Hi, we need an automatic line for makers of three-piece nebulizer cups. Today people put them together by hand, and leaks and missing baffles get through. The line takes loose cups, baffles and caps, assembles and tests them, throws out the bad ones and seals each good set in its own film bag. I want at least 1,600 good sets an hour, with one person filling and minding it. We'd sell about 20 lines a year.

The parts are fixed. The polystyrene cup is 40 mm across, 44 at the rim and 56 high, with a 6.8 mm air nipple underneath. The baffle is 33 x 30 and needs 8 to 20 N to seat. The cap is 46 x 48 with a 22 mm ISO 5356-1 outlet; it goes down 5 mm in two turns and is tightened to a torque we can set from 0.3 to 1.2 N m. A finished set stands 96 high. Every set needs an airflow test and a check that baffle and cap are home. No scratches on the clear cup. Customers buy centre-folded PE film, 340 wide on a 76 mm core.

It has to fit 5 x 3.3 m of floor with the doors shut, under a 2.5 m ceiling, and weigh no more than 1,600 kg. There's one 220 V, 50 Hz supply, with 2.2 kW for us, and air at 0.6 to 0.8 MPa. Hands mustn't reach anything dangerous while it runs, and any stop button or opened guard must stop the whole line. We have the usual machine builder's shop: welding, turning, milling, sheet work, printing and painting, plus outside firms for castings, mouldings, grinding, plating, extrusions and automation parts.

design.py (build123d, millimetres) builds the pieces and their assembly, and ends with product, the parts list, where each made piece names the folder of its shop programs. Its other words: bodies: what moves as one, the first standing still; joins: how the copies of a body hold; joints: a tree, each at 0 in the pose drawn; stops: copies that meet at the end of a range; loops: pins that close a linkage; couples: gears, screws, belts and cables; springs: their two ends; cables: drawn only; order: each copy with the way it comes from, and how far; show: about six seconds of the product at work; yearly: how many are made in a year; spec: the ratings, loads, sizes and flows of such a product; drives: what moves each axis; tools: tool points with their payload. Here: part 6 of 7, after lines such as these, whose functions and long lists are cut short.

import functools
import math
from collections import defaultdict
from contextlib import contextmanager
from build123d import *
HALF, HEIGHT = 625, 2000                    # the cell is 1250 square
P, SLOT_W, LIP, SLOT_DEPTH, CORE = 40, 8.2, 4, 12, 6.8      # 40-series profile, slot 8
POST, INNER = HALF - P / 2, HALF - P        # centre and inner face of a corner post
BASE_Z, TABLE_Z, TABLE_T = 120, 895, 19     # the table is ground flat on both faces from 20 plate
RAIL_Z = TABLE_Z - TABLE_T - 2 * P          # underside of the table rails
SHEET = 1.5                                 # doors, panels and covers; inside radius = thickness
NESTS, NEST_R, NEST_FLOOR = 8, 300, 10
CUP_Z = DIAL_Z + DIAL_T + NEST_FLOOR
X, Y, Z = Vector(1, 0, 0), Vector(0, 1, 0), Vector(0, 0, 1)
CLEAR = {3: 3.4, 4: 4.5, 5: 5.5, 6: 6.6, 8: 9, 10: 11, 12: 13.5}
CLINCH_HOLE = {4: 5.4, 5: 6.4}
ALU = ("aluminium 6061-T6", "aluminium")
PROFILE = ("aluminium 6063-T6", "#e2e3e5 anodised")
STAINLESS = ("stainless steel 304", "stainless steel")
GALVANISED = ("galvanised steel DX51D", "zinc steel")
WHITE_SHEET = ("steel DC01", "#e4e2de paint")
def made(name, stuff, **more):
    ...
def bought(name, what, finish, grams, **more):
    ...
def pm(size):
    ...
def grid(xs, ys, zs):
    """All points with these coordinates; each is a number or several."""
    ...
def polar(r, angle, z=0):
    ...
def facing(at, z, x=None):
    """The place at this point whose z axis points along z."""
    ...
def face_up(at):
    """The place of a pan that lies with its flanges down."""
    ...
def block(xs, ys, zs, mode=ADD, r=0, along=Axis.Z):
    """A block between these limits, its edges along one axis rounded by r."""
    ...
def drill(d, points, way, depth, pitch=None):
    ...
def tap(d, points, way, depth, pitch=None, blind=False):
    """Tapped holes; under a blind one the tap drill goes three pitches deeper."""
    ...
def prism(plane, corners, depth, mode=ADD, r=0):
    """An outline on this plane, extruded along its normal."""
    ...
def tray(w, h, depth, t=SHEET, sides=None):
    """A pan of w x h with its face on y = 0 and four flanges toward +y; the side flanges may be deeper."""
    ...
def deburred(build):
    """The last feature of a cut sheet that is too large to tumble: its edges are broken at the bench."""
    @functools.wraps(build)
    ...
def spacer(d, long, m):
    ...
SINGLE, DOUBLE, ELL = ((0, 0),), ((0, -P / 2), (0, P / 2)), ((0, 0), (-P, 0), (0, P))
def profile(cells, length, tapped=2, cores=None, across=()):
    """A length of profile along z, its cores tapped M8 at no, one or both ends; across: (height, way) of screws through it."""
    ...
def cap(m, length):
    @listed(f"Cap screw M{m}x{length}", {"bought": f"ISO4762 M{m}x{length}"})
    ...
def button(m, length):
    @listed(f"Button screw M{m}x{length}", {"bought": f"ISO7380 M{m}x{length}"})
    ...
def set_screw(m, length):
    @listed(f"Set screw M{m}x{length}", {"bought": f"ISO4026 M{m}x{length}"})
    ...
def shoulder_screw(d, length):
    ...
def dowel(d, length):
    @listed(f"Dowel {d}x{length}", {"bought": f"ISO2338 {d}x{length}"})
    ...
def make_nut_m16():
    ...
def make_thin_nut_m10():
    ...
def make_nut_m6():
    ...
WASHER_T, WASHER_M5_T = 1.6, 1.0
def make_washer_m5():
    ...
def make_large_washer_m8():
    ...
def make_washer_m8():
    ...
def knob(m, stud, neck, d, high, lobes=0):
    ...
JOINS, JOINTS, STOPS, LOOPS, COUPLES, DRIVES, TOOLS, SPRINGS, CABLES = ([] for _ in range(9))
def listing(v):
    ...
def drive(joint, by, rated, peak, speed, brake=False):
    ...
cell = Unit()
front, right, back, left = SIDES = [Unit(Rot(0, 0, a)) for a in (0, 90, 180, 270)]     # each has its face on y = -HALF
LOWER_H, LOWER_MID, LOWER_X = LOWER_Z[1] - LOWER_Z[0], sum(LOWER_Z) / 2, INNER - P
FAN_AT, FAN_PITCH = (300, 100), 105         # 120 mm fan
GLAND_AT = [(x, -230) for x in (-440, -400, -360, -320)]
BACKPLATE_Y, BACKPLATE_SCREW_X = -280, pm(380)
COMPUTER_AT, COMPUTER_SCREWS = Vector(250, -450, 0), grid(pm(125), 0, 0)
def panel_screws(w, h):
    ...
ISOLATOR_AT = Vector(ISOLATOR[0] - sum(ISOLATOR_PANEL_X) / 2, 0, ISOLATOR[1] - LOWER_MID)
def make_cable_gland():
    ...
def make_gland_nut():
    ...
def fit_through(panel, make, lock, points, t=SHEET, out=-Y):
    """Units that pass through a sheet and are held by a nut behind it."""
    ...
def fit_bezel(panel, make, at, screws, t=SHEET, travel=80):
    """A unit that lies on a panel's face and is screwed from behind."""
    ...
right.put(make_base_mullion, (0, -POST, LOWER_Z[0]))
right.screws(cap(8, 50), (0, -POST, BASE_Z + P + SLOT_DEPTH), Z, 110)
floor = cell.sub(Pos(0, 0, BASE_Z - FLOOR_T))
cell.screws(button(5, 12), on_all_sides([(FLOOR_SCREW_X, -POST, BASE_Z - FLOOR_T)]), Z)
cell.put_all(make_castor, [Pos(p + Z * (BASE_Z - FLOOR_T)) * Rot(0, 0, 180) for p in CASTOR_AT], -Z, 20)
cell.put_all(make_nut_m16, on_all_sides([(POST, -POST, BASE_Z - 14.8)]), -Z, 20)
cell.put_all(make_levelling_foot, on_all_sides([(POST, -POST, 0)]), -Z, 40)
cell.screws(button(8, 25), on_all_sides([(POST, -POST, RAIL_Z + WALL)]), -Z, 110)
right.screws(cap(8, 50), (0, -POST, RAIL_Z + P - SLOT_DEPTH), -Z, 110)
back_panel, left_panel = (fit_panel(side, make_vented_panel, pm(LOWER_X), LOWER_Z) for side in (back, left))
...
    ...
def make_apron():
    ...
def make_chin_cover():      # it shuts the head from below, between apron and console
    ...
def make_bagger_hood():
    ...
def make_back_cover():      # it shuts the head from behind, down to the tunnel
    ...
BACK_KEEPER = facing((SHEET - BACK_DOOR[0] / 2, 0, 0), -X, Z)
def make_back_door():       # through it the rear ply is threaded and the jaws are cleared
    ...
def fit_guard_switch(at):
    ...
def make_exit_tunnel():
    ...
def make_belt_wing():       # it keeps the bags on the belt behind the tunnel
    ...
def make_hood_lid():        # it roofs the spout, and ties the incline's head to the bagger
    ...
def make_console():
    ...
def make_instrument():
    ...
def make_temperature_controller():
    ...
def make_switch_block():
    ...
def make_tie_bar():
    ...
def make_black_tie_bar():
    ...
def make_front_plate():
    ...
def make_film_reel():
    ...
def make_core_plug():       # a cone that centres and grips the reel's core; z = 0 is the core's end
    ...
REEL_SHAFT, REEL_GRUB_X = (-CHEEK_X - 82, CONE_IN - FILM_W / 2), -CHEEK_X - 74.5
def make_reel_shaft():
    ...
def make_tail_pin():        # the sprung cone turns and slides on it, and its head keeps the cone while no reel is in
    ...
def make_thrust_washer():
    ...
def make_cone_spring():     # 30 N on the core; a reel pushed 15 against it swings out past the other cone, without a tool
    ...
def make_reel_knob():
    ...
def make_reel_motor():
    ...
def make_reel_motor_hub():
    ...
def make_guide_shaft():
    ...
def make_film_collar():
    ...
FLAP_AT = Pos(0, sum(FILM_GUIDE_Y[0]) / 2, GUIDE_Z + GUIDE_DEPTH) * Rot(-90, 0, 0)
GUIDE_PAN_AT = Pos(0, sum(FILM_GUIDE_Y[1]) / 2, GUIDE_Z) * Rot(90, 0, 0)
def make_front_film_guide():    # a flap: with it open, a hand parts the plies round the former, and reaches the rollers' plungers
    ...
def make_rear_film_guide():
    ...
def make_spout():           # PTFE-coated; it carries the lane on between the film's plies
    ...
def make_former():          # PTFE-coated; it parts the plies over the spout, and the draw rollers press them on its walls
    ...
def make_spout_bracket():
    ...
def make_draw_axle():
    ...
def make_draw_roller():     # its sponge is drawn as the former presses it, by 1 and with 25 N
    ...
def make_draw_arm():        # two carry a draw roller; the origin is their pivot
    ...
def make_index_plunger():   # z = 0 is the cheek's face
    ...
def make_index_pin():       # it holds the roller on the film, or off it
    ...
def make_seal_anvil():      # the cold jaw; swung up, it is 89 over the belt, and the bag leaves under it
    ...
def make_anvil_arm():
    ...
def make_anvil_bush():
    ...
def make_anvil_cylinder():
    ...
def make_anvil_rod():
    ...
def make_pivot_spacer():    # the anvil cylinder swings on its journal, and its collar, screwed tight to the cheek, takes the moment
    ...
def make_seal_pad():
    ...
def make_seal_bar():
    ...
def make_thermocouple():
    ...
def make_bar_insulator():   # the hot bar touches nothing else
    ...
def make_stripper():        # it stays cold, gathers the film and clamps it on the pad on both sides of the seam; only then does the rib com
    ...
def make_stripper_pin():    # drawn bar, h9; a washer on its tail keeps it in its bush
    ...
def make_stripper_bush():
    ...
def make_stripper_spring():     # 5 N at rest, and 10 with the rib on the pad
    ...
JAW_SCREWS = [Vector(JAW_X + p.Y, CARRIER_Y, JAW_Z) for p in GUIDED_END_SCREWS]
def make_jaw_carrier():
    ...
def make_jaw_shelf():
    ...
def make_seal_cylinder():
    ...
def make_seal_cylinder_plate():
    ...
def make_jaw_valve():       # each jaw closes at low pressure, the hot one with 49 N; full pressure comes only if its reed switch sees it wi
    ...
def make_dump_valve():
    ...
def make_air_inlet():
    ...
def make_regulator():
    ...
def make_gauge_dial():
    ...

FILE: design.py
@made("Take-away side", ALU)
@deburred
def make_takeaway_side():
    with BuildPart() as part:
        side_bar(TAKEAWAY_L, TAKEAWAY_SLOPE, TAKEAWAY_BED_X, wide=WIDE)
        tap(8, [TAKEAWAY_POST_AT, *grid(TAKEAWAY_SPACER_X, 0, 0)], Y, SIDE_T)
        tap(5, TUNNEL_SCREWS + [WING_AT + p for p in WING_SCREWS], Y, SIDE_T)
    return part.part


@made("Take-away bed", STAINLESS)
@deburred
def make_takeaway_bed():
    return bed(TAKEAWAY_L, WIDE, TAKEAWAY_BED_X)


@made("Wide drive roller", ROLLER_STEEL)
def make_wide_drive_roller():
    return drive_roller(WIDE)


@bought("Wide idler axle", "conveyor roller 50 x 348 on sealed bearings, take-up axle M12", "zinc steel", 520)
def make_wide_idler_axle():
    return idler_axle(WIDE)


@bought("Wide idler shell", "conveyor roller 50 x 348 on sealed bearings, take-up axle M12", "zinc steel", 950)
def make_wide_idler_shell():
    return idler_shell(WIDE)


@bought("Take-away belt", "endless PU conveyor belt 342 x 3556", "#f0f0ee rubber", 2850, material="TPU")
def make_takeaway_belt():
    return belt(TAKEAWAY_L, WIDE)


@made("Belt spacer", ALU)
def make_belt_spacer():
    return spacer(25, SPAN - WIDE / 2 - SIDE_T, 8)


@made("Rear post", (PROFILE[0], "#77787a anodised"))
def make_rear_post():
    return profile(SINGLE, REAR_POST_H, 1, across=[(REAR_AT.Z - DECK_Z, X)])


@made("Cabinet side", WHITE_SHEET)
@deburred
def make_cabinet_side():
    low, high = CABINET_Z
    with BuildPart() as part:
        prism(Plane.YZ, [(1075, low), (round(REAR_AT.Y) + 18, low), (round(REAR_AT.Y) + 18, high), (608, high)], SHEET)
        drill(CLEAR[5], CABINET_SCREWS + POST_SHEET_SCREWS + LID_SHEET_SCREWS + [THUMB_SCREW_AT], X, SHEET)
        drill(20, CABINET_LOCK, X, SHEET)
        drill(CLEAR[4], [CABINET_LOCK + p for p in LOCK_SCREWS], X, SHEET)
    return part.part


@bought("Thumb screw", "knurled brass thumb screw M5 x 12, head 24", "brass", 40)
def make_thumb_screw():
    return knob(5, 12, 6, 24, 12)


@made("Cabinet lid", WHITE_SHEET)
@deburred
def make_cabinet_lid():     # it keeps hands and bags off the terminals
    with BuildPart() as part:
        tray(2 * CHEEK_X, CABINET_LID_L, 22)
        for way in (X, -X):
            drill(CLINCH_HOLE[5], [p - way * CHEEK_X for p in CABINET_LID_SCREWS], way, SHEET)
    return part.part


RACK_SCREWS = grid([p.X for p in REAR_POSTS], 0, RACK_SCREW_Z)


@made("Bagger backplate", GALVANISED)
@deburred
def make_bagger_backplate():
    with BuildPart() as part:
        block(pm(CHEEK_X - 1), (0, RACK_T), CABINET_Z)
        drill(CLEAR[5], RACK_SCREWS, Y, RACK_T)
        drill(CLINCH_HOLE[4], RACK_NUTS, Y, RACK_T)
        drill(16.5, RACK_GLAND_AT, Y, RACK_T)
    return part.part


@bought("Stepper drive", "stepper drive 24 V 5 A", "#2c2e33 plastic", 450)
def make_stepper_drive():
    return wall_unit(50, 90, 4)


@bought("Roller drive", "two-channel servo controller for drum motors, 24 V 2 x 2 A", "#2c2e33 plastic", 220)
def make_roller_drive():
    return rail_unit(45, 90, 85, 4)


@bought("Heater relay", "solid-state relay 230 V 10 A on a heat sink, input 24 V", "#2c2e33 plastic", 200)
def make_heater_relay():
    return rail_unit(23, 90, 100, 2)


RACK_X = dict(breaker=-175, first=-125, second=-75, relay=-30, supply=25, protector=90, link=157, plc=-60, rollers=110, heater=160)       # along their rails


def fit_bagger_frame():
    bagger.put(make_bagger_base, Z * BASE_Z)
    bagger.put_all(make_nut_m16, [p + Z * (BASE_Z - 14.8) for p in BAGGER_FEET], -Z, 20)
    bagger.put_all(make_bagger_foot, BAGGER_FEET, -Z, 60)
    for make, way, post in ((make_left_cheek, -X, REAR_POSTS[0]), (make_right_cheek, X, REAR_POSTS[1])):
        bagger.put(make, X * min(way.X * CHEEK_X, way.X * SPAN))
        bagger.screws(cap(6, 50), grid(way.X * (CHEEK_X - CHEEK_T / 2), CHEEK_FOOT_Y, BASE_Z), Z)
        corner = bagger.sub(facing((way.X * CHEEK_X, TOE_GUSSET_Y, DECK_Z), Z, way))
        corner.put(make_gusset, way=(X + Z).normalized(), travel=30)
        corner.screws(cap(6, 16), (GUSSET_T, 0, GUSSET_HOLE), -X, 45)
        corner.screws(cap(6, 16), (GUSSET_HOLE, 0, GUSSET_T), -Z, 45)
        bagger.put(make_rear_post, Pos(post) * Rot(0, 0, 180 * (way == X)))
        bagger.screws(cap(8, 50), post - Z * BAGGER_BASE_T, Z)
    rack = bagger.sub(Pos(0, REAR_AT.Y - P / 2 - RACK_T, 0))
    rack.hammer_nuts(5, [p + Y * RACK_T for p in RACK_SCREWS], -Y, Z)
    with rack.group("bagger backplate", -Y):
        rack.clinch_nuts(4, [p + Y * RACK_T for p in RACK_NUTS], Y, rack.put(make_bagger_backplate))
    rack.screws(button(5, 12), RACK_SCREWS, Y)
    fit_through(rack, make_cable_gland, make_gland_nut, [RACK_GLAND_AT + Y * RACK_T], RACK_T, Y)
    for make, x in zip((make_stepper_drive, make_belt_drive), RACK_DRIVE_X):
        rack.put(make, (x, 0, RACK_Z[2]), -Y)
        rack.screws(button(4, 8), grid(x, -3, [RACK_Z[2] + z for z in DRIVE_SCREW_Z]), Y)
    rack.put(make_earth_stud, facing(RACK_EARTH_AT, -Y), -Y, 20)
    bagger.put(make_earth_stud, BASE_EARTH_AT, Z, 20)
    with takeaway.group("take-away", Z, 900):
        fit_conveyor(takeaway, "take-away belt", (make_takeaway_side, make_takeaway_bed, make_wide_drive_roller, make_wide_idler_axle, make_wide_idler_shell,
                         make_takeaway_belt),
                     TAKEAWAY_L, WIDE, TAKEAWAY_SLOPE, TAKEAWAY_BED_X, -Y)
    for way in (X, -X):
        bagger.screws(cap(8, 50), REAR_AT + way * (CHEEK_X - SLOT_DEPTH), -way, 65)
        bagger.put_all(make_belt_spacer, [facing(p + way * SPAN, -way) for p in SPACER_AT])
        bagger.put_all(make_washer_m8, [facing(p + way * CHEEK_X, way) for p in SPACER_AT], way, 10)
        bagger.screws(cap(8, 50), [p + way * (CHEEK_X + WASHER_T) for p in SPACER_AT], -way)
    return rack


def fit_hot_jaw():
    jaw, stripper, seat = bagger.sub(body="seal jaw"), bagger.sub(body="stripper"), bagger.sub(facing(JAW_SEAT, Z, Y))
    behind = Y * (CARRIER_Y - PLATE_T)
    with bagger.group("seal jaw", -Y, 200):
        bagger.put(make_jaw_shelf)
        ends = fit_guided(seat, jaw.body, (make_seal_cylinder, make_seal_cylinder_plate))
        carrier = jaw.put(make_jaw_carrier, way=Y)
        bushes = jaw.put_all(make_stripper_bush, [facing(p + Y * CARRIER_Y, -Y) for p in STRIPPER_PINS], -Y, 25)
        jaw.screws(cap(6, 20), JAW_SCREWS, -Y)
        bar = jaw.put(make_seal_bar, way=Y)
        jaw.put_all(make_bar_insulator, [facing(p + Y * BAR_Y, -Y) for p in SEAL_SCREWS], Z, 30)
        jaw.screws(cap(5, 30), [p + behind for p in SEAL_SCREWS if p is not SLIDING_SCREW], Y)
        jaw.put(make_washer_m5, facing(SLIDING_SCREW + behind, -Y), -Y, 10)
        jaw.screws(cap(5, 30), SLIDING_SCREW + behind - Y * WASHER_M5_T, Y)     # nipped to 1 N m, so that it slides; thread lock for 200 C
        jaw.put(make_thermocouple, facing(THERMOCOUPLE_AT + Y * BAR_Y, -Y), -Y, 40)
        stripper.put_all(make_stripper_pin, [facing(p + Y * RIB_Y, -Y) for p in STRIPPER_PINS], -Y, 60)
        tails = [p + Y * (CARRIER_Y - STRIPPER_BUSH_L) for p in STRIPPER_PINS]
        washers = stripper.put_all(make_washer_m5, [facing(p, -Y) for p in tails], -Y, 10)
        stripper.screws(button(4, 8), [p - Y * WASHER_M5_T for p in tails], Y)      # thread-locked
        springs = jaw.put_all(make_stripper_spring, [facing(p + Y * CARRIER_Y, Y) for p in STRIPPER_PINS], Y, 40)
        plate = stripper.put(make_stripper, way=Y)
        stripper.screws(button(4, 12), [p + Y * (RIB_Y + STRIPPER_T) for p in STRIPPER_PINS], -Y)
    bagger.screws(cap(6, 30), [p + Vector(x, 0, PLATE_T) for p in JAW_SHELF_SCREWS for x in pm(CHEEK_X - CHEEK_T / 2)], -Z)
    JOINS.extend([bush, carrier, "press"] for bush in bushes)
    seat.joint(jaw.body, "slide", "frame", (0, 0, GUIDED_H / 2), X, (0, SEAL_STROKE), [ends] * 2)
    stripper.joint(stripper.body, "slide", jaw.body, STRIPPER_PINS[0] + Y * CARRIER_Y, -Y, (0, RIB[1]), [(washers[0], bushes[0]), (plate, bar)])
    SPRINGS.extend({"copy": spring, "from": [jaw.body, listing(bagger.point(p + Y * CARRIER_Y))], "to": [stripper.body, listing(bagger.point(p + Y * RIB_Y))]}
                   for spring, p in zip(springs, STRIPPER_PINS))


def fit_cold_jaw():
    """It is drawn open."""
    anvil = bagger.sub(Pos(ANVIL_PIVOT) * Rot(ANVIL_SWING, 0, 0) * Pos(-ANVIL_PIVOT), "seal anvil")
    outside, crank = ANVIL_HALF + ANVIL_ARM_T, ANVIL_PIVOT + CRANK
    pivot = bagger.sub(facing(ANVIL_CYLINDER_AT - X * SPAN, X))
    with bagger.group("seal anvil", Z, 700):
        anvil.put(make_seal_anvil)
        anvil.put(make_seal_pad, way=-Y)
        anvil.screws(button(5, 20), [p + Y * (ANVIL_Y + PLATE_T) for p in SEAL_SCREWS], -Y)
        for way in (X, -X):
            arm = anvil.put(make_anvil_arm, X * min(way.X * ANVIL_HALF, way.X * outside), way)
            anvil.screws(cap(6, 20), [p + way * outside for p in ANVIL_SCREWS], -way)
            JOINS.append([anvil.put(make_anvil_bush, facing(ANVIL_PIVOT + way * (SPAN - 0.5), -way), way, 40), arm, "press"])
        bagger.put(make_guide_shaft, facing(ANVIL_PIVOT - X * SPAN, X), X, 2 * SPAN)
        ends = anvil_cylinder.put_unit([(make_anvil_cylinder, None), (make_anvil_rod, "anvil rod")], way=-X, travel=30)
        anvil.screws(shoulder_screw(10, 16), crank - X * outside, X)
        pivot.put(make_pivot_spacer, way=-Z, travel=30)
    for way in (X, -X):
        bagger.screws(button(8, 25), ANVIL_PIVOT + way * CHEEK_X, -way)
    pivot.put(make_washer_m5, Z * PIVOT_SPACER_L, Z, 10)
    pivot.screws(cap(5, 35), Z * (PIVOT_SPACER_L + WASHER_M5_T), -Z)       # 4.5 N m, thread-locked
    anvil.joint(anvil.body, "hinge", "frame", ANVIL_PIVOT, -X)
    anvil_cylinder.joint(anvil_cylinder.body, "hinge", "frame", (0, 0, 0), X)
    anvil_cylinder.joint("anvil rod", "slide", anvil_cylinder.body, Z * 160, Z, (0, ANVIL_STROKE), [ends[::-1]] * 2)
    LOOPS.append({"between": ["anvil rod", anvil.body], "at": listing(anvil.point(crank + X * ANVIL_CYLINDER_X)), "axis": listing(bagger.way(X))})
    drive("anvil rod", ends, 200, 290, 400, brake=True)


def fit_bagger_valves():
    for make, at, way in ((make_jaw_valve, VALVE_AT, X), (make_jaw_valve, VALVE_AT, -X), (make_dump_valve, DUMP_AT, X)):
        bagger.put(make, facing(at + way * SPAN, Z * way.X, way), -way, 30)
        bagger.screws(cap(5, 30), at + way * (SPAN - 18), way)


def fit_draw_roller(name):
    """The roller hangs on two arms; a plunger in the right one holds it on the film, or off it."""
    fixed, swing, pull = bagger.sub(DRAW_ARMS[name]), name.replace("roller", "arm"), name.replace("roller", "plunger")
    arms = fixed.sub(body=swing)
    out = X * round(fixed.way(X).dot(bagger.way(X)))        # toward the right cheek
    with fixed.group(name, Z, 500):
        motor = arms.put_unit([(make_draw_axle, None), (make_draw_roller, name)], facing(-ARM_PIVOT, Z, out))
        for way in (-out, out):
            arm = arms.put(make_draw_arm, X * min(way.X * DRAW_HALF, way.X * (DRAW_HALF + DRAW_ARM_T)), way)
            arms.screws(button(5, 16), [p - ARM_PIVOT + way * (DRAW_HALF + DRAW_ARM_T) for p in DRAW_SCREWS], -way)
    for way in (X, -X):
        arms.screws(shoulder_screw(8, PIVOT_L), way * (SPAN - PIVOT_GAP), -way)     # thread-locked
    stop = fixed.put(dowel(6, 24), facing(ARM_PIN_AT + out * CHEEK_X, -out), out, 30)
    JOINS.append([stop, "Right cheek-1", "press"])
    seat = arms.sub(facing(PLUNGER_AT + out * SPAN, -out))
    with seat.group(pull, Z, 30):
        plunger, pin = seat.put_unit([(make_index_plunger, None), (make_index_pin, pull)])
        seat.put(make_thin_nut_m10, Z * (SPAN - DRAW_HALF), -Z, 20)
    fixed.joint(swing, "hinge", "frame", (0, 0, 0), -X, (0, LIFT_OFF), [(arm, stop)] * 2, after={pull: PLUNGER_PULL}, holds_by=[pin, "Right cheek-1"])
    seat.joint(pull, "slide", swing, Z * 10, Z, (0, PLUNGER_PULL), [(pin, plunger)] * 2, holds_by=[pin, plunger])
    arms.joint(name, "hinge", swing, -ARM_PIVOT, -X)
    drive(name, motor, 1.2, 2.4, 600)       # 40 N on its ply; the encoder counts off BAG_L, whatever is left on the reel


def fit_flap():
    flap, switch = bagger.sub(body="film flap"), fit_guard_switch(FLAP_SWITCH)
    with bagger.group("film flap"):
        flap.put(make_front_film_guide, FLAP_AT)
        keeper = flap.put(make_door_keeper, FLAP_KEEPER, -Z, 25)
        flap.sub(FLAP_KEEPER).screws(button(4, 8), [p + Z * SHEET for p in KEEPER_SCREWS], -Z)
    for way in (X, -X):
        flap.screws(shoulder_screw(8, PIVOT_L), FLAP_PIVOT + way * (SPAN - PIVOT_GAP), -way)
        flap.put(make_nut_m6, facing(FLAP_PIVOT + way * (SPAN - PIVOT_GAP - SHEET), -way, Y), -way, 12, Z * -40)       # thread-locked
    flap.joint(flap.body, "hinge", "frame", FLAP_PIVOT, X, (0, FLAP_SWING), [(keeper, switch), ("Front film guide-1", "Tie bar-1")], holds_by="hand")


def fit_film_draw():
    inlet = bagger.sub(Pos(-CHEEK_X, 0, 0))
    with inlet.group("spout", -X, 280):
        bracket = inlet.put(make_spout_bracket)
        spout = inlet.put(make_spout, Pos(-2 * CHUTE_T, SPOUT_Y, SPOUT_Z) * Rot(0, SPOUT_SLOPE, 0) * Pos(-SPOUT_LEAD, 0, 2 * CHUTE_T))
        former = bagger.put(make_former, Pos(FORMER_X[0], SPOUT_Y, FORMER_Z[1]) * Rot(180, 0, 0))
    JOINS.extend([[spout, bracket, "weld"], [former, spout, "weld"]])       # spot welds
    inlet.screws(button(5, 12), [p - X * CHUTE_T for p in SPOUT_SCREWS], X)
    for name in DRAW_AT:
        fit_draw_roller(name)
    fit_flap()
    with bagger.group("rear film guide"):
        pan = bagger.put(make_rear_film_guide, GUIDE_PAN_AT)
        for way in (X, -X):
            bagger.clinch_nuts(5, [p - way * (SPAN - SHEET) for p in GUIDE_PAN_SCREWS], way, pan)
    for way in (X, -X):
        bagger.screws(button(5, 20), [p + way * CHEEK_X for p in GUIDE_PAN_SCREWS], -way)
    fit_through(bagger, make_cable_gland, make_gland_nut, [GUIDE_GLAND_AT + Z * SHEET], out=Z)

def fit_reel():
    fixed, reel = bagger.sub(Pos(REEL_AT)), bagger.sub(Pos(REEL_AT), "film reel")
    tail, seat = fixed.sub(body="reel cone"), X * (FILM_W / 2 + CONE_OUT + THRUST_T)
    with fixed.group("reel and cones", -Y, 200):
        fixed.put(make_tail_pin, facing(X * SPAN, -X))
        cone = tail.put(make_core_plug, facing(X * FILM_W / 2, X, Z), X)
        tail.put(make_thrust_washer, facing(seat, -X), X)
        spring = fixed.put(make_cone_spring, facing(seat, X), X)
        film = fixed.put(make_film_reel, way=-X)
        reel.put(make_core_plug, facing(X * -FILM_W / 2, -X, Z), -X)
    fixed.put(make_reel_knob, facing(X * CHEEK_X, X), X, 40)
    motor = fixed.put_unit([(make_reel_motor, None), (make_reel_motor_hub, reel.body)], X * -CHEEK_X, -X)
    fixed.screws(cap(5, 20), [p - X * (CHEEK_X + 8) for p in STEPPER_SCREWS], X, 85)
    shaft = reel.put(make_reel_shaft, facing(X * REEL_SHAFT[0], X, Z), -X, 160)
    reel.screws(set_screw(5, 5), (REEL_GRUB_X, 0, JOURNAL / 2 + 4), -Z)
    JOINS.append([reel.put(dowel(4, 24), (-FILM_W / 2 - CONE_PIN, 0, -12), Z, 30), shaft, "press"])
    fixed.joint(reel.body, "hinge", "frame", (0, 0, 0), X)
    drive(reel.body, motor, 3, 4, 360)      # in torque mode: it lets the rollers take the film, and holds it back with 5 N
    fixed.joint(tail.body, "slide", "frame", X * FILM_W / 2, X, (0, CONE_TRAVEL), [(cone, film), (cone, "Right cheek-1")])     # it also turns with the reel
    SPRINGS.append({"copy": spring, "from": [tail.body, listing(fixed.point(seat))], "to": ["frame", listing(fixed.point(X * SPAN))]})
    guide = bagger.sub(Pos(GUIDE_SHAFT_AT))
    with guide.group("film guide", -Y):
        guide.put(make_guide_shaft, facing(X * -SPAN, X))
        for x in COLLAR_X:
            guide.put(make_film_collar, facing(X * x, X, Y), X * math.copysign(1, x), 130)
        guide.screws(set_screw(6, 12), grid(COLLAR_X, 20, 0), -Y)
    for way in (X, -X):
        guide.screws(button(8, 25), way * CHEEK_X, -way)


def fit_bagger_covers():
    for make, z in zip((make_black_tie_bar, make_tie_bar), TIE_Z):
        bagger.put(make, (0, FRONT_Y, z), -Y)
        bagger.screws(cap(6, 30), grid(pm(CHEEK_X - CHEEK_T / 2), FRONT_Y - TIE_T, z), Y)
    bagger.put(make_front_plate, Y * (FRONT_Y - TIE_T - 3), -Y)
    bagger.put_all(make_large_washer_m8, [facing(p + Y * (FRONT_Y - TIE_T - 3), -Y) for p in FRONT_PLATE_SCREWS], -Y, 10)
    bagger.screws(button(8, 25), [p + Y * (FRONT_Y - TIE_T - 5) for p in FRONT_PLATE_SCREWS], Y)
    with console.group("console", -Y, 200):
        console.put(make_console)
        for p in INSTRUMENT_AT:
            fit_bezel(console, make_temperature_controller if p is CONTROLLER_AT else make_instrument, p, INSTRUMENT_SCREWS)
        fit_bezel(console, make_switch_block, SWITCHES_AT, SWITCHES_SCREWS)
        fit_through(console, make_stop_button, make_button_nut, [CONSOLE_STOP_AT])
    bagger.put(make_apron, APRON.location, -Y, 20)
    bagger.screws(button(5, 12), on_edge(APRON, APRON_SCREW_S, out=2), -APRON.z_dir)
    bagger.put(make_chin_cover, UNDERSIDE.location, -Z, 60)
    bagger.screws(button(5, 12), on_edge(UNDERSIDE, CHIN_SCREW_S, out=SHEET), -UNDERSIDE.z_dir)
    takeaway.put(make_exit_tunnel, way=-X, travel=300)
    for way in (Y, -Y):
        takeaway.screws(button(5, 12), [p + way * (WIDE / 2 + SIDE_T + SHEET) for p in TUNNEL_SCREWS], -way)
        wing = takeaway.sub(Pos(WING_AT + way * (WIDE / 2 + SIDE_T)) * Rot(0, 0, 90 - 90 * way.Y))
        wing.put(make_belt_wing, travel=40)
        wing.screws(button(5, 12), [p + Y * SHEET for p in WING_SCREWS], -Y)
    switch = fit_guard_switch(DOOR_SWITCH)
    bagger.put(make_back_cover, BACK.location, BACK.z_dir, 40)
    for plane, lengths in ((BACK, BACK_SCREW_S), (NECK, NECK_SCREW_S)):
        bagger.screws(button(5, 12), on_edge(plane, lengths, out=SHEET), -plane.z_dir)
    with hung_door(bagger.sub(BACK_DOOR_AT), "back door", make_back_door, BACK_DOOR, BACK_HINGE_Z, BACK_KEEPER, switch) as (leaf, _):
        fit_bezel(leaf, make_door_pull, X * (PULL_IN - BACK_DOOR[0] / 2), PULL_SCREWS)
    bagger.put(make_bagger_hood, HOOD.location)
    bagger.screws(button(5, 12), on_edge(HOOD, HOOD_SCREW_S, out=SHEET), -HOOD.z_dir)
    JOINS.append([*bagger.put_unit([(make_regulator, None), (make_gauge_dial, None)], GAUGE_AT + X * CHEEK_X, X), "glue"])     # the dial comes bonded
    bagger.screws(cap(5, 16), [GAUGE_AT + p + X * (CHEEK_X + 6) for p in GAUGE_SCREWS], -X)
    bagger.put(make_air_inlet, facing(AIR_INLET_AT - X * CHEEK_X, -X), -X)
    bagger.put_all(make_cable_gland, [facing(p - X * CHEEK_X, -X) for p in (*BAGGER_GLANDS, REEL_GLAND_AT)], -X)
    for way in (X, -X):
        bagger.screws(button(5, 12), [p + way * (CHEEK_X + SHEET) for p in CONSOLE_SCREWS], -way)


def fit_bagger_cabinet(rack):
    units = list(zip((make_branch_breaker, make_contactor, make_contactor, make_safety_relay, make_power_supply, make_circuit_protector, make_link_terminals,
                      make_plc, make_roller_drive, make_heater_relay), RACK_X.values()))
    fit_din_rail(rack, Z * RACK_Z[0], units[:7])
    fit_din_rail(rack, Z * RACK_Z[1], units[7:])
    with bagger.group("cabinet lid", X, 2 * CHEEK_X + 20):
        lid = bagger.put(make_cabinet_lid, face_up(CABINET_LID_AT))
        for way in (X, -X):
            bagger.clinch_nuts(5, [p - way * (CHEEK_X - SHEET) for p in LID_SHEET_SCREWS], way, lid)
    for way in (X, -X):
        bagger.hammer_nuts(5, [p + way * CHEEK_X for p in (*POST_SHEET_SCREWS, THUMB_SCREW_AT)], way, Z)
        with bagger.group(f"cabinet side {way.X:+.0f}", way):
            bagger.put(make_cabinet_side, X * min(way.X * CHEEK_X, way.X * (CHEEK_X + SHEET)))
            fit_bezel(bagger.sub(Pos(CABINET_LOCK + way * (CHEEK_X + SHEET)) * Rot(0, 0, 90 * way.X)), make_door_lock, (0, 0, 0), LOCK_SCREWS)
        bagger.screws(button(5, 12), [p + way * (CHEEK_X + SHEET) for p in CABINET_SCREWS + POST_SHEET_SCREWS], -way)
        bagger.screws(button(5, 8), [p + way * (CHEEK_X + SHEET) for p in LID_SHEET_SCREWS], -way)
        bagger.put(make_thumb_screw, facing(THUMB_SCREW_AT + way * (CHEEK_X + SHEET), way), way, 20)


takeaway, console = bagger.sub(AWAY), bagger.sub(Pos(0, FRONT_Y - CONSOLE[2], CONSOLE_Z))
anvil_cylinder = bagger.sub(facing(ANVIL_CYLINDER_AT + X * ANVIL_CYLINDER_X, ANVIL_CYLINDER_WAY, X), "anvil cylinder")
with bagger.group("bagger", X, 200):
    bagger_rack = fit_bagger_frame()
    fit_hot_jaw()
    fit_cold_jaw()
    fit_bagger_valves()
    fit_film_draw()
    fit_reel()
    fit_bagger_covers()
fit_bagger_cabinet(bagger_rack)
with plumb_incline.group("hood lid", Z, 40):
    hood_lid = plumb_incline.put(make_hood_lid)
    for way in (Y, -Y):
        plumb_incline.clinch_nuts(5, [p - way * (OUTER - SHEET) for p in HOOD_LID_SCREWS], way, hood_lid)
    plumb_incline.clinch_nuts(5, [(SPOUT_SENSOR_X, 0, HOOD_TOP)], Z, hood_lid)
    fit_sensor(plumb_incline, Vector(SPOUT_SENSOR_X, 0, HOOD_TOP - SHEET), -Z, X)      # a set that passes starts the seal; one that stays stops the belts
for way in (Y, -Y):
    plumb_incline.screws(button(5, 12), [p + way * (OUTER + GUARD_T) for p in HOOD_LID_SCREWS], -way)
bagger.put_all(make_washer_m5, [facing(p - X * (CHEEK_X + SHEET), -X) for p in HOOD_TIE_SCREWS], -X, 10)
bagger.screws(button(5, 12), [p - X * (CHEEK_X + SHEET + WASHER_M5_T) for p in HOOD_TIE_SCREWS], X)


# ================================================================ cables and air lines
POWER, SIGNAL, AIR, EARTH = "black rubber", "#55585c rubber", "#17181a plastic", "#7fb23a plastic"
BUSH_USED, HANGING = defaultdict(int), 150
TEST_INLET = Vector(ANGLE_SLIDE + SLIDE_END + TEST_PORT.Z, 0, SLIDE_AXIS + TEST_PORT.X + 14)


def rounded(route, bend):
    """A way along these corners, which are rounded over the length bend; a corner on a moving body is (body, point)."""
    corners = [p if isinstance(p, tuple) and isinstance(p[0], str) else ("frame", Vector(p)) for part in route for p in (part if isinstance(part, list) else [part])]
    through = []
    for k, ((near, a), (far, b)) in enumerate(zip(corners, corners[1:])):
        way, cut = (b - a).normalized(), min(bend, (b - a).length / 2)
        start, end = (near, a + way * cut * (k > 0)), (far, b - way * cut * (k < len(corners) - 2))
        through += [[body, [round(c, 1) for c in p], [round(c, 3) for c in way]] for body, p in ([start, end] if (end[1] - start[1]).length > 2 else [start])]
    return through


def lead(d, *route, finish=POWER, bend=60, beyond=()):
    """beyond: the way on, after a loop that hangs free."""
    CABLES.append({"d": d, "finish": finish, "through": rounded(route, bend) + rounded(beyond, bend)})


def via(unit, *points):
    return [(unit.body, unit.point(p)) for p in points]


def leaves(unit, at, out, run=35):
    return via(unit, at, Vector(at) + out * run)


def enters(unit, at, out, run=35):
    return leaves(unit, at, out, run)[::-1]


def reeds(unit, points, out, run=30):
    """The last stretch of the lead to a cylinder's two reed switches; from the near one, two of its cores go on to the far one."""
    near, far = points
    lead(3, leaves(unit, near, out, run / 2), enters(unit, far, out, run / 2), finish=SIGNAL)
    fork = (near + far) / 2 + out * run
    return via(unit, fork + out * 20, fork, near + out * run / 2, near)


def slide_reeds(seat, stroke):
    return reeds(seat, grid(reed_x(stroke + 50), -SLIDE_W / 2 - 3, 12), -Y, 20)


def guided_reeds(seat, stroke):
    return reeds(seat, grid(reed_x(stroke + GUIDED_OVER), 51, 22), Y, 30)


def up_through(name):
    """The next free place in a bush of the table, from below."""
    BUSH_USED[name] += 1
    at = GROMMET_AT[name] + polar(11.8 * (BUSH_USED[name] < 8), 360 / 7 * BUSH_USED[name])
    return [at + Z * (TABLE_Z + z) for z in (-65, 30)]


def round_backplate(to):
    """From the front of the backplate to a place under the table."""
    side = math.copysign(520, to.X)
    return [Vector(side * 0.8, -490, 700)] + ([Vector(side, -400, 730), Vector(side, -200, 740)] if to.Y > BACKPLATE_Y else [])


def on_rail(x, z, deep, high, row):
    return Vector(x, -0.7 * deep, z + row * (high / 2 - 8))


def on_wall(x, deep, row, z=0):
    return Vector(x, -deep - 10, z + 40 * row)


def patch(plate, a, b, d=4, finish=POWER):
    """A wire between two terminals of one backplate."""
    lead(d, via(plate, a, Vector(a.X, -150, a.Z), (a + b) / 2 + Y * (-215 - (a.Y + b.Y) / 2), Vector(b.X, -165, b.Z), b), finish=finish)


def out_of(plate, at):
    return via(plate, at, Vector(at.X, min(at.Y - 25, -140), at.Z))


def link_end(plate, terminal):
    """The end of the cable between cell and bagger: its mains cores go to their own terminals, and those for 24 V branch off to theirs."""
    mains = terminal(LINK_POLES["mains"])
    for name in ("stop", "signals"):
        at = terminal(LINK_POLES[name])
        lead(4, via(plate, mains - Y * 50, at - Y * 35, at), finish=SIGNAL)
    return out_of(plate, mains)


STRIP = [on_rail(x + (k - 5.5) * 12.5, DIN_Z[0], 50, 60, row) for row in (1, -1) for x in DIN_X for k in range(12)]
FREE_TERMINALS = iter(STRIP[4:12] + STRIP[14:])


def to_station(name, d, *route, source=None, finish=SIGNAL):
    lead(d, out_of(backplate, source or next(FREE_TERMINALS)), round_backplate(GROMMET_AT[name]), up_through(name), *route, finish=finish)


def through_gland(panel, k):
    x, z = GLAND_AT[k]
    return via(panel, (x, 80, z), (x, -95, z))


def air_to(name, manifold, *route, d=10, beyond=()):
    """From a manifold, under the table, to a station."""
    port, bush = MANIFOLD_AT[manifold] + Vector(-90 + 18 * BUSH_USED[manifold], 40 * (1 - 2 * manifold), TABLE_Z + 17), ("valves", "far valves")[manifold]
    BUSH_USED[manifold] += 1
    down, up = up_through(bush)[::-1], up_through(name)
    crossing = (down[0].Y < BACKPLATE_Y) != (up[0].Y < BACKPLATE_Y)
    between = grid(math.copysign(505, up[0].X), (BACKPLATE_Y - 70, BACKPLATE_Y + 100), 780)[::1 - 2 * manifold] if crossing else [(down[1] + up[0]) / 2 - Z * 70]
    lead(d, port, port + Vector(0, 30 * (1 - 2 * manifold), 25), (port + down[0]) / 2 + Z * 90, down, between, up, *route, finish=AIR, beyond=beyond)


def wire_cabinet():
    top, low = DIN_Z[1], DIN_Z[0]
    breaker, first, second, relay, supply, plc = (functools.partial(on_rail, DIN_X[side] + x, top, deep, high) for side, x, deep, high in (
        (0, -159, 75, 82), (0, -86, 95, 78), (0, -31, 95, 78), (0, 35, 115, 100), (0, 105, 115, 125), (1, -5, 85, 90)))
    unit = {name: functools.partial(on_wall, DRIVE_X[name], deep) for name, deep in zip(DRIVE_X, (50, 135, 150, 150, 110))}
    switch = isolator_panel.point(ISOLATOR_AT + Y * 55)
    lead(10, (-200, 1600, 5), (120, 950, 5), (170, 800, 270), through_gland(back_panel, 0)[::-1], (480, 480, 480), switch - X * 50, switch)       # mains
    lead(8, switch - Z * 10, switch - Vector(50, 0, 10), (510, -200, 680), (510, -420, 700), (0, -500, 770), out_of(backplate, breaker(1))[::-1])
    branch = {name: functools.partial(on_rail, DIN_X[0] + x - 9, low, 75, 82) for name, x in BRANCH_X.items()}
    protector = lambda k, row=-1: on_rail(DIN_X[1] + PROTECTOR_X + 11.25 * (k - 1.5), top, 115, 90, row)
    for a, b in ((breaker(-1), unit["filter"](1)), (unit["filter"](0), first(-1)), (unit["filter"](-1), supply(-1)), (first(1), second(1)),
                 *[(second(-1), poles(1)) for poles in branch.values()],
                 *[(branch[by](-1), unit[name](1)) for by, name in (("motors", "inverter"), ("motors", "belts"), ("servos", "press"), ("servos", "capper"))]):
        patch(backplate, a, b, 6)
    for a, b in ((supply(1), protector(0, 1)), (protector(3), plc(1)), (protector(0), relay(1)), (protector(1), STRIP[1]), (protector(2), STRIP[12]),
                 (relay(-1), first(-1) + X * 11), (relay(-1), second(-1) + X * 11), (relay(1), STRIP[0]),
                 (plc(-1), STRIP[2]), (plc(-1) + X * 11, STRIP[3]), (plc(-1) + X * 22, STRIP[13]), (plc(-1) - X * 11, unit["press"](0)),
                 (plc(-1) - X * 22, unit["capper"](0)), (plc(-1) - X * 33, unit["inverter"](0)), (plc(-1) - X * 44, unit["belts"](0))):
        patch(backplate, a, b, 4, SIGNAL)
    link = lambda row, x: on_rail(DIN_X[1] + LINK_X + x, low, 50, 60, row)
    patch(backplate, unit["filter"](0) + X * 4, link(1, LINK_POLES["mains"]), 6)
    patch(backplate, relay(1) + X * 8, link(1, LINK_POLES["stop"]), 4, SIGNAL)
    patch(backplate, plc(-1) + X * 33, link(1, LINK_POLES["signals"]), 4, SIGNAL)
    patch(backplate, EARTH_AT - Y * 14, unit["filter"](-1), 4, EARTH)
    lead(4, out_of(backplate, EARTH_AT - Y * 14), (-400, -520, 600), enters(cell, TABLE_EARTH_AT - Z * 14, -Z, 60), finish=EARTH)
    bond = isolator_panel.point(panel_screws(LOWER_X - P / 2, LOWER_H)[0] + X * (SHEET + 2.75))       # ring lug on a toothed washer
    lead(4, out_of(backplate, EARTH_AT - Y * 14), (0, -520, 380), (520, -440, 330), bond + Vector(-70, -20, 0), bond + Vector(-40, 35, 0), bond + Y * 20, bond,
         finish=EARTH)
    motor = MOTOR_AT + Z * (TABLE_Z + CAM_AT.Z - 240)
    lead(9, out_of(backplate, unit["inverter"](-1)), round_backplate(motor), motor + X * 130, motor + X * 62)
    lead(6, out_of(backplate, next(FREE_TERMINALS)), (150, -480, 230), enters(cell, COMPUTER_AT + Vector(-112, 20, BASE_Z + 35), -X), finish=SIGNAL)
    for panel in (back_panel, left_panel):
        fan = panel.point((FAN_AT[0] + 60, 20, FAN_AT[1]))
        lead(4, out_of(backplate, next(FREE_TERMINALS)), round_backplate(fan), panel.point((FAN_AT[0] + 110, 60, FAN_AT[1] + 40)), fan, finish=SIGNAL)
    for side, x in ((front, -CATCH_IN), (front, CATCH_IN), (right, -P / 2 - CATCH_IN)):
        at = side.point((x, 6 - INNER, RAIL_Z - 15))
        lead(4, out_of(backplate, next(FREE_TERMINALS)), round_backplate(at)[:2 * (side is right)], at + side.way(Y) * 40, at, finish=SIGNAL)
    to_station("gauge", 4, (300, -250, 925), enters(table, DWELL_SWITCH_AT + Vector(0, -6, -12), -Z, 30))
    return {**unit, "feeders": branch["feeders"], "link": link}


def wire_transfer(name, manifold):
    unit, reach = transfers[name], UNLOAD_REACH if name == "unload" else REACH
    slide, lift = (unit.sub(Pos(reach, 0, 0), f"{name} {part}") for part in ("slide", "lift"))
    x, y, port = TRANSFER_POST_X - NEST_R, BEAM_Y + BEAM_T + P + 8, Vector(SLIDE_W / 2 + 8, CARRIAGE_Y - 15, 21)
    air_to(name, manifold, via(unit, (x, y, -420), (x, y, 10)))
    to_station(name, 6, via(unit, (x + 20, y, -420), (x + 20, y, 10)))
    lead(4, via(unit, (x, y, 10), (x - 50, y - 10, 50), (-100, 80, 50), (-95, RODLESS_AT.Y, 50), RODLESS_AT - X * (BEAM_OVER + 17)), finish=AIR)
    end = RODLESS_AT + X * (reach + BEAM_OVER + 17)
    if name == "unload":
        lead(10, via(unit, (x, y, 10), (x + 70, y, -60), (reach - 60, 85, -250), (reach + 35, 80, -200), (reach + 40, 75, 70), (reach + 12, 60, 135),
                 (reach - 12, RODLESS_AT.Y, 100), (reach - 12, RODLESS_AT.Y, 72)), finish=AIR)
        lead(4, via(unit, (reach + 40, 75, 20), (reach + 85, 70, 40), end + X * 25, end), finish=AIR)
        # the moving bundle hangs in front of the beam between two clips, and is at its longest at both ends of the stroke
        moving = slide.sub(MOVING_CLIP)
        air_to("gauge", manifold, via(fixed_clip, *[CLIP_BORE_AT + p for p in ((480, 70, 4), (0, 70, 4), (0, 20, 0), (0, -45, 0), (110, -45, 0))]),
               beyond=via(moving, *[CLIP_BORE_AT + p for p in ((110, -45, 0), (0, -45, 0), (0, 0, 0), (0, 40, 0))]) + enters(slide, port, X, 30))
    else:
        lead(4, via(unit, (x, y, 10), (x + 50, y - 10, 50), end + Vector(38, 35, 0), end + X * 33, end), finish=AIR)
        lead(8, via(unit, (x + 20, y, 10), (x + 10, y, 150)), via(slide, (20, 40, 210), (65, port.Y, 90), port + X * 25, port), finish=AIR)
    lead(6, leaves(slide, port - Z * 90, X, 25), via(slide, (85, -30, -40)), via(lift, (70, -30, -120)), enters(lift, (12, 0, GRIPPER_Z - BEAM_Z - 15), X, 25),
         finish=AIR)
    if name in feeds:
        feed = feeds[name]
        air_to(name, manifold, via(unit, (x - 62, y + 8, -450), (x - 65, 0, -430), (x - 65, -100, -430)), enters(feed, ESCAPEMENT_AT + Vector(-33, -90, 15), -X, 18), d=6)
        to_station(name, 4, via(unit, (x - 68, y + 8, -460), (x - 72, 0, -445), (x - 72, -110, -445)), via(feed, (-20, -165, -70), (42, -150, -34)),
                   slide_reeds(feed.sub(facing(ESCAPEMENT_AT, Z, Y)), SHIFT))
        ready = (REACH, BEAM_Y + BEAM_T - 6, FEED[name][1] + (8 if name == "cup" else -2) - BEAM_Z)
        to_station(name, 4, via(unit, (x + 62, y + 8, -420), (x + 62, 42, -390)), enters(unit, ready, -Z, 12))
    if name in ("cup", "unload"):
        to_station(name, 4, via(unit, (x - 50, y + 12, -400)), enters(unit, (x - P - 6, y - 28, CUP_Z + 18 - BEAM_Z), -Z, 25))

def wire_heads(drives):
    head, top = capper.sub(body="capper lift"), ARM_Z + HOUSING_H + GEARBOX_H
    for k, (d, finish, z) in enumerate(((8, POWER, 28), (6, SIGNAL, 94))):
        y = 20 * k - 10
        to_station("press", d, via(press, (PRESS_FACE + P + 10, y, 1050), (PRESS_FACE + P + 10, y, PRESS_TOP + 40)),
                   enters(press, (SCREW_X + 32, 0, PRESS_TOP + HEAD_T + MOUNT_H + z + 25 * k), X), source=drives["press"](-1) + X * 4 * k, finish=finish)
        to_station("capper", d, via(capper, (CAPPER_FACE + P + 10, y, 1050), (CAPPER_FACE + P + 10, y, PRESS_TOP + 40), (CAPPER_FACE, y, top + z + 90)),
                   enters(head, (42, 0, top + z), X), source=drives["capper"](-1) + X * 4 * k, finish=finish)
    to_station("press", 4, via(press, (PRESS_FACE + 60, -55, 1000), (PRESS_FACE + 20, -50, 1150), (PRESS_FACE + 10, -50, RAM_Z - 160),
                   (PRESS_FACE - 18, -52, RAM_Z - 135)), enters(press, HOME_AT + Vector(PRESS_FACE - PRESS_T - 6, 0, RAM_Z - 22), -Z, 30))
    load_cell = (0, 12.5, RAM_Z - 40 - RAM_ARM_T - CELL_H / 2)
    to_station("press", 4, via(press, (PRESS_FACE + 60, 55, 1000), (PRESS_FACE + 20, 55, 1150), (PRESS_FACE + 10, 55, RAM_Z - 30), (60, 90, RAM_Z + 10)),
               enters(press.sub(body="press"), load_cell, Y, 70))
    air_to("capper", 0, via(capper, (CAPPER_FACE + 45, 65, 1000), (CAPPER_FACE - 20, 75, ARM_Z + 60), (CAPPER_FACE - 80, 50, ARM_Z + 130)),
           enters(capper, (CAPPER_FACE - GUIDED_H - 10, 0, ARM_Z + GUIDED_END + CAPPER_STROKE + GUIDED_OVER - 12), -X, 25))
    to_station("capper", 6, via(capper, (CAPPER_FACE + 45, -55, 1000), (CAPPER_FACE + 10, -75, ARM_Z)), guided_reeds(capper.sub(CAPPER_SEAT), CAPPER_STROKE))
    to_station("capper", 4, via(capper, (CAPPER_FACE + 60, 55, 1000), (CAPPER_FACE - 30, 60, 1060)), slide_reeds(capper.sub(CLAMP_ANGLE * Pos(ANGLE_SLIDE, 0, 0)), CLAMP_STROKE))
    to_station("reject", 4, (125, -370, 945), slide_reeds(test_head.sub(Pos(ANGLE_SLIDE, 0, 0)), TEST_STROKE))
    air_to("capper", 0, via(capper, (CAPPER_FACE + 60, -62, 1000), (CAPPER_FACE - 20, -70, 1060)),
           enters(capper, (CAPPER_FACE - ANGLE_SLIDE + 25, -33, CUP_Z + 10), -Y, 25), d=6)
    port = MANIFOLD_AT[0] + Vector(-112, 0, TABLE_Z + 17)
    lead(6, port, port - X * 40, (125, -470, 930), (120, -355, 930), (-65, -345, 945), enters(test_head, (ANGLE_SLIDE - 25, 33, 15), Y, 30), finish=AIR)
    lead(4, port + Y * 12, port + Vector(-40, 12, 0), (190, -480, 950), (115, -365, 970), (50, -345, 1020),
         enters(test_head.sub(body="test head"), TEST_INLET, Z, 40), finish=AIR)
    for name, camera in cameras.items():
        lead(6, enters(cell, COMPUTER_AT + Vector(0, 80, BASE_Z + 35), Y, 25)[::-1], (330, -345, 200), (480, -360, 260), (480, -490, 560),
             round_backplate(GROMMET_AT[name]), up_through(name),
             via(camera, (45, 0, CAMERA_Z - 80)), enters(camera, (-15, 0, CAMERA_Z + 14.5), X, 45), finish=SIGNAL)
    for at, bush, way in zip(MANIFOLD_AT, ("valves", "far valves"), (X, -X)):
        to_station(bush, 8, at + way * 150 + Z * (TABLE_Z + 90), enters(cell, at + way * 105 + Z * (TABLE_Z + 58), Z, 40))


def wire_operator_side():
    behind = right.sub(Pos(0, -INNER + 30, 0))
    to_station("operator", 6, enters(button_box, STOP_AT + Y * 34, Y, 45))
    for p in START_AT:
        lead(4, leaves(button_box, STOP_AT + Y * 34, Y, 30), enters(button_box, p + Y * 34, Y, 30), finish=SIGNAL)
    to_station("operator", 4, enters(right, (REGULATOR_X + 30, 16 - POST, SHELF_Z + 90), Y, 45))
    for x in pm(P / 2 + CATCH_IN):
        to_station("operator", 4, (535, -560, 1050), (545, -575, 1400), (565, -565, HEIGHT - 90), enters(front, (x, 6 - INNER, GUARD_Z[1] - 15), Y, 30))
    to_station("screens", 6, via(behind, (450, 20, 1300)), enters(touch_panel, TOUCH_AT + Y * 36, Y))
    to_station("screens", 4, (530, 530, 1300), enters(cell, BEACON_AT + Z * (HEIGHT + SHEET - 12), -Z, 80))
    lead(8, leaves(cell, COMPUTER_AT + Vector(112, 0, BASE_Z + 35), X), up_through("operator"), via(behind, (-400, 30, 1500)),
         enters(monitor_panel, MONITOR_AT + Y * 40, Y), finish=SIGNAL)
    lead(4, leaves(monitor_panel, MONITOR_AT + Vector(-150, 40, 0), Y), enters(monitor_panel, USB_AT + Y * 25, Y), finish=SIGNAL)
    lead(4, leaves(monitor_panel, MONITOR_AT + Vector(-150, 40, -60), Y), via(right, (-435, -540, 1440)),
         enters(keyboard, (0, 90 - KEYBOARD_TRAY[1], SHEET), -Z, 40), finish=SIGNAL)
    # the air supply comes along the left and front rails
    lead(10, (-560, 1600, 5), (-632, 750, 5), (-632, 600, 300), (-632, 560, 850), (-632, -600, 850), (-638, -638, 855), (-595, -634, 862),
         (-260, -634, 860), (30, -634, 845), (440, -636, 875), (490, -636, 930), (520, -600, 960), (540, -560, 1100),
         enters(right, (REGULATOR_X - 35, 16 - POST, SHELF_Z + 90), Y, 45), finish=AIR)
    inlets = [at + Vector(0, -40 * (1 - 2 * k), TABLE_Z + 17) for k, at in enumerate(MANIFOLD_AT)]
    lead(8, leaves(right, (REGULATOR_X + 50, -POST, SHELF_Z + 90), X, 25), (520, -460, 1150), (420, -580, 960), inlets[0] + Vector(40, -15, 10), inlets[0], finish=AIR)
    lead(8, inlets[0] - X * 40, inlets[0] + Vector(-60, -30, 10), (170, -570, 950), (150, -500, 990), up_through("reject")[::-1], (-505, -350, 790),
         (-505, -180, 790), up_through("far valves"),
         inlets[1] + Vector(-90, -110, 95), inlets[1] + Vector(-60, 25, 90), inlets[1] + Y * 25, inlets[1], finish=AIR)


def wire_feeders(drives):
    for stand, panel, names, out in ((cap_stand, left_panel, ("cap",), -X), (twin_stand, back_panel, ("cup", "baffle"), Y)):
        for k, name in enumerate(names):
            box = stand.sub(Pos(STAND_SHELF_X, CONTROLLER_Y[k], LOW_RAIL_Z + TUBE / 2 + STAND_SHELF_T + 40))
            gland = through_gland(panel, k + 1)
            for d, source, z, finish in ((7, drives["feeders"](-1), 0, POWER), (4, next(FREE_TERMINALS), 25, SIGNAL)):      # mains, and the PLC's run signal
                lead(d, out_of(backplate, source), round_backplate(gland[0][1]), gland, stand.point((STAND_SHELF_X + 130, 210, 260)),
                     enters(box, (70, 30, z), X, 60), finish=finish)
            feeder = leaves(feeds[name], TRACK_AT + Vector(15, 20, FEED_PLATE_Z + 60), Y, 35 if name == "cup" else 70)
            window = via(feeds[name], *grid((TRACK_L - 45, TRACK_L + 40), 25 - SHIFT, -TRACK_T - 14)) if name == "cup" else []
            for y, target in ((0, leaves(bowls[name], (-150, 0, 50), -X, 25)), (-30, feeder + window)):
                gap = target[-1][1] + out * (HALF + 10 - target[-1][1].dot(out))        # between the stand and the cell
                lead(6, leaves(box, (70, y, 0), X, 60), Vector(gap.X, gap.Y, 600), Vector(gap.X, gap.Y, 960), target[::-1])


def wire_conveyors(drives):
    to_station("gauge", 8, (560, -130, 1000), (695, -120, 1010), (730, -115, 910), (825, -115, 855), (950, -117, 830), enters(outfeed, (36, OUTER + 35, -128), -Z, 60),
               source=drives["belts"](-1), finish=POWER)
    lead(8, (600, -130, 1003), (660, -115, 960), (655, -60, 915), (648, 0, 880), (642, 30, 675), (640, 50, 455), (640, 125, 320), (640, 105, 255), (640, 55, 305),
         (634, 30, 470), bend=HANGING)       # service lead
    gland = [via(bagger, p - X * (CHEEK_X + 60), p - X * (CHEEK_X + 24), p - X * (SPAN - 14)) for p in BAGGER_GLANDS]
    inside = [via(bagger, (-199, p.Y + 40, 1145), (-199, 230, 1145), (-199, 300, 1000), (-170 + 20 * k, 900, 700)) for k, p in enumerate(BAGGER_GLANDS)]
    pole = lambda name, deep, high, k=0: lambda row, x=0: on_rail(RACK_X[name] + x, RACK_Z[k], deep, high, row)
    rack = dict(breaker=pole("breaker", 75, 82), first=pole("first", 95, 78), second=pole("second", 95, 78), relay=pole("relay", 115, 100),
                supply=pole("supply", 115, 125), protector=pole("protector", 115, 90), plc=pole("plc", 85, 90, 1), rollers=pole("rollers", 85, 90, 1),
                link=pole("link", 50, 60), heater=pole("heater", 100, 90, 1))
    stepper, belts = (functools.partial(on_wall, x, deep, z=RACK_Z[2]) for x, deep in zip(RACK_DRIVE_X, (90, 110)))
    lead(10, link_end(backplate, functools.partial(drives["link"], -1)), round_backplate(Vector(330, 600, 0)), through_gland(back_panel, 3), (200, 740, 240), (210, 800, 5),
         (245, 1150, 5), (445, 1370, 5), (680, 1430, 5), (540, 1250, 15), (470, 1420, 15), (755, 1605, 5), (1100, 1500, 110), (1530, 900, 415),
         (1755, 550, 675), (1915, 300, 900), (2055, 150, 1020), gland[2], inside[2], link_end(bagger_rack, functools.partial(rack["link"], 1))[::-1], bend=HANGING)
    lead(8, leaves(plumb_incline, (36, -OUTER - 4, -110), Y, 30), (1250, -70, 885), (1330, -90, 885), (1445, -95, 955), (1530, -100, 1065),
         via(trestle, (-55, -65, -100), (50, -55, -115), (50, -45, -220), (-115, -35, -215), (-110, -20, -105)),     # the spare length, round the cross bar
         via(incline, (560, 0, -50), (700, 70, -45)),
         (1930, 70, 1175), (2040, 50, 1115), (2155, 20, 1115), gland[1], inside[1], out_of(bagger_rack, belts(-1))[::-1], bend=HANGING)
    coil = [STOP_BOX_AT + polar(28, -90 * k, -62 - 1.7 * k) + Vector(-10, -OUTER - 45, 0) for k in range(10)]       # the spare length
    lead(4, leaves(plumb_incline, (SPOUT_SENSOR_X + 22, 0, HOOD_TOP - 8), X, 18), (2225, -55, 1430), (2184, -58, 1325), (2148, -60, 1232), (2149, -55, 1150), gland[0],
         inside[0], out_of(bagger_rack, rack["plc"](1, 28))[::-1], finish=SIGNAL)
    lead(6, gland[0][::-1], (2178, -62, 1120), (2198, -62, 1075), (2246, -62, 1029), (2254, -62, 1000), finish=SIGNAL)       # service lead
    lead(6, leaves(plumb_incline, STOP_BOX_AT + Vector(0, -OUTER - 31, -40), -Z, 12), via(plumb_incline, *coil), (2130, -90, 1200), (2170, -50, 1140), gland[0], inside[0],
         out_of(bagger_rack, rack["relay"](1))[::-1])
    lead(4, leaves(incline, (SENSOR_STAY_X + 22, 0, SENSOR_ARM_Z - 14), X, 25),
         via(incline, (SENSOR_STAY_X + 30, -95, 230), (SENSOR_STAY_X + 18, -95, 150), (SENSOR_STAY_X + 18, -95, -90), (800, -95, -55)),
         enters(plumb_incline, STOP_BOX_AT + Vector(-37, -OUTER - 31, -25), -X))
    lead(8, via(bagger, (-250, 2800, 5), (-250, 2350, 5), (-250, 2250, 165), (-236, 900, 165), (-236, 420, 700), (-240, 200, 1020), (-300, 60, 1090),
             (-320, 120, 1000), (-280, 350, 880)),
         enters(bagger, AIR_INLET_AT - X * (CHEEK_X + 32), -X, 40), finish=AIR, bend=HANGING)
    return rack, stepper, belts


def rising(way, k=0):
    """From the bagger's cabinet up a cheek, past the take-away."""
    return via(bagger, (way * 170, 900, 690 + 12 * k), (way * 199, 330 + 5 * k, 950), (way * 199, 300 + 5 * k, 1160))


def forward(k, x, z):
    """Up the right cheek, and along it between the anvil's shaft and the draw arms."""
    return rising(1, k)[:2] + via(bagger, (199, 250 - 6 * k, 1160), (x, 228 - 6 * k, 1200), (x, 228 - 6 * k, z))


def to_console(k):
    return rising(1, k)[:2] + via(bagger, (199, 200, 1160 + 6 * k), (199, 20, 1145 + 4 * k), (194, -90, 1148 + 2 * k))


def behind_instrument(at, x=0):
    """From the console's floor, up between two instruments, to the plugs on one's back."""
    gap, deep = at.X - math.copysign(42, at.X), INSTRUMENT[2]
    return via(console, (gap, deep - 10, -60), (gap, deep - 10, 55), (gap, deep + 22, 75), (at.X + x, deep + 22, 75), (at.X + x, deep, 75))


def wire_bagger(rack, stepper, belts):
    breaker, first, second, relay, supply, protector, plc, rollers, link, heater = rack.values()
    for a, b in ((link(-1, LINK_POLES["mains"]), breaker(1, -9)), (breaker(-1, -9), first(1, -17)), (breaker(-1, 9), supply(1, -5)), (first(-1, -17), second(1, -17)),
                 (second(-1, -17), belts(1)), (second(-1, -6), heater(1, -6))):
        patch(bagger_rack, a, b, 6)
    for a, b in ((supply(-1, -5), protector(1, -17)), (protector(-1, -17), relay(-1)), (protector(-1, -6), plc(1, -5)), (protector(-1, 6), first(1, 6)),
                 (first(-1, 6), second(1, 6)), (second(-1, 6), stepper(1)), (second(-1, 6), rollers(1, -17)), (second(-1, 6), plc(1, 17)),
                 (relay(-1, 8), first(1, 17)), (relay(-1, 8), second(1, 17)), (relay(1, 8), plc(1, 6)),
                 (link(-1, LINK_POLES["stop"]), relay(1, -8)), (link(-1, LINK_POLES["signals"]), plc(1, 39)),
                 (plc(-1, -5), stepper(0)), (plc(-1, 6), belts(0)), (plc(-1, 39), rollers(1, 17))):
        patch(bagger_rack, a, b, 4, SIGNAL)
    patch(bagger_rack, RACK_EARTH_AT - Y * 14, supply(-1, 16), 4, EARTH)
    lead(4, out_of(bagger_rack, RACK_EARTH_AT - Y * 14), enters(bagger, BASE_EARTH_AT + Z * 14, Z, 60), finish=EARTH)
    lead(7, out_of(bagger_rack, stepper(-1)), rising(-1), via(bagger, GUIDE_GLAND_AT - Z * 190, GUIDE_GLAND_AT + Z * 75, REEL_GLAND_AT - X * 170, REEL_GLAND_AT - X * 280),
         enters(bagger, REEL_AT + Vector(-CHEEK_X - 50, 43, 0), Y, 40), bend=25)
    for k, (name, at) in enumerate(DRAW_AT.items()):
        arms = bagger.sub(body=name.replace("roller", "arm"))
        lead(6, out_of(bagger_rack, rollers(-1, 12 * k - 6)), forward(4 + k, DRAW_HALF - 8, 1288 + 8 * k), enters(arms, at + Vector(DRAW_HALF - 8, 0, -15), -Z, 30 - 8 * k), bend=20)
    lead(7, out_of(bagger_rack, belts(-1) + X * 4), via(bagger_rack, RACK_GLAND_AT - Y * 150, RACK_GLAND_AT + Y * 110),
         enters(takeaway.sub(Rot(0, TAKEAWAY_SLOPE, 0)), (36, -WIDE / 2 - SIDE_T - 35, -128), -Z, 50))
    lead(8, out_of(bagger_rack, plc(-1, 28)), to_console(0), enters(console, SWITCHES_AT + Y * 30, Y, 40), finish=SIGNAL)
    lead(4, out_of(bagger_rack, relay(1)), to_console(2), enters(console, CONSOLE_STOP_AT + Y * 34, Y, 35), finish=SIGNAL)
    for p in INSTRUMENT_AT:
        lead(4, leaves(console, SWITCHES_AT + Y * 30, Y, 15), behind_instrument(p), finish=SIGNAL, bend=15)
    flap, door = (bagger.sub(at) for at in (FLAP_SWITCH, DOOR_SWITCH))
    end = Vector(GUARD_SWITCH[0] / 2, -GUARD_SWITCH[1] / 2, 8)
    lead(4, out_of(bagger_rack, relay(1) + X * 2), rising(1, 6), enters(door, end - X * GUARD_SWITCH[0], -X), finish=SIGNAL)
    lead(4, leaves(door, end, X, 80), enters(flap, end - X * GUARD_SWITCH[0], -X, 260), finish=SIGNAL)
    return plc, relay, heater
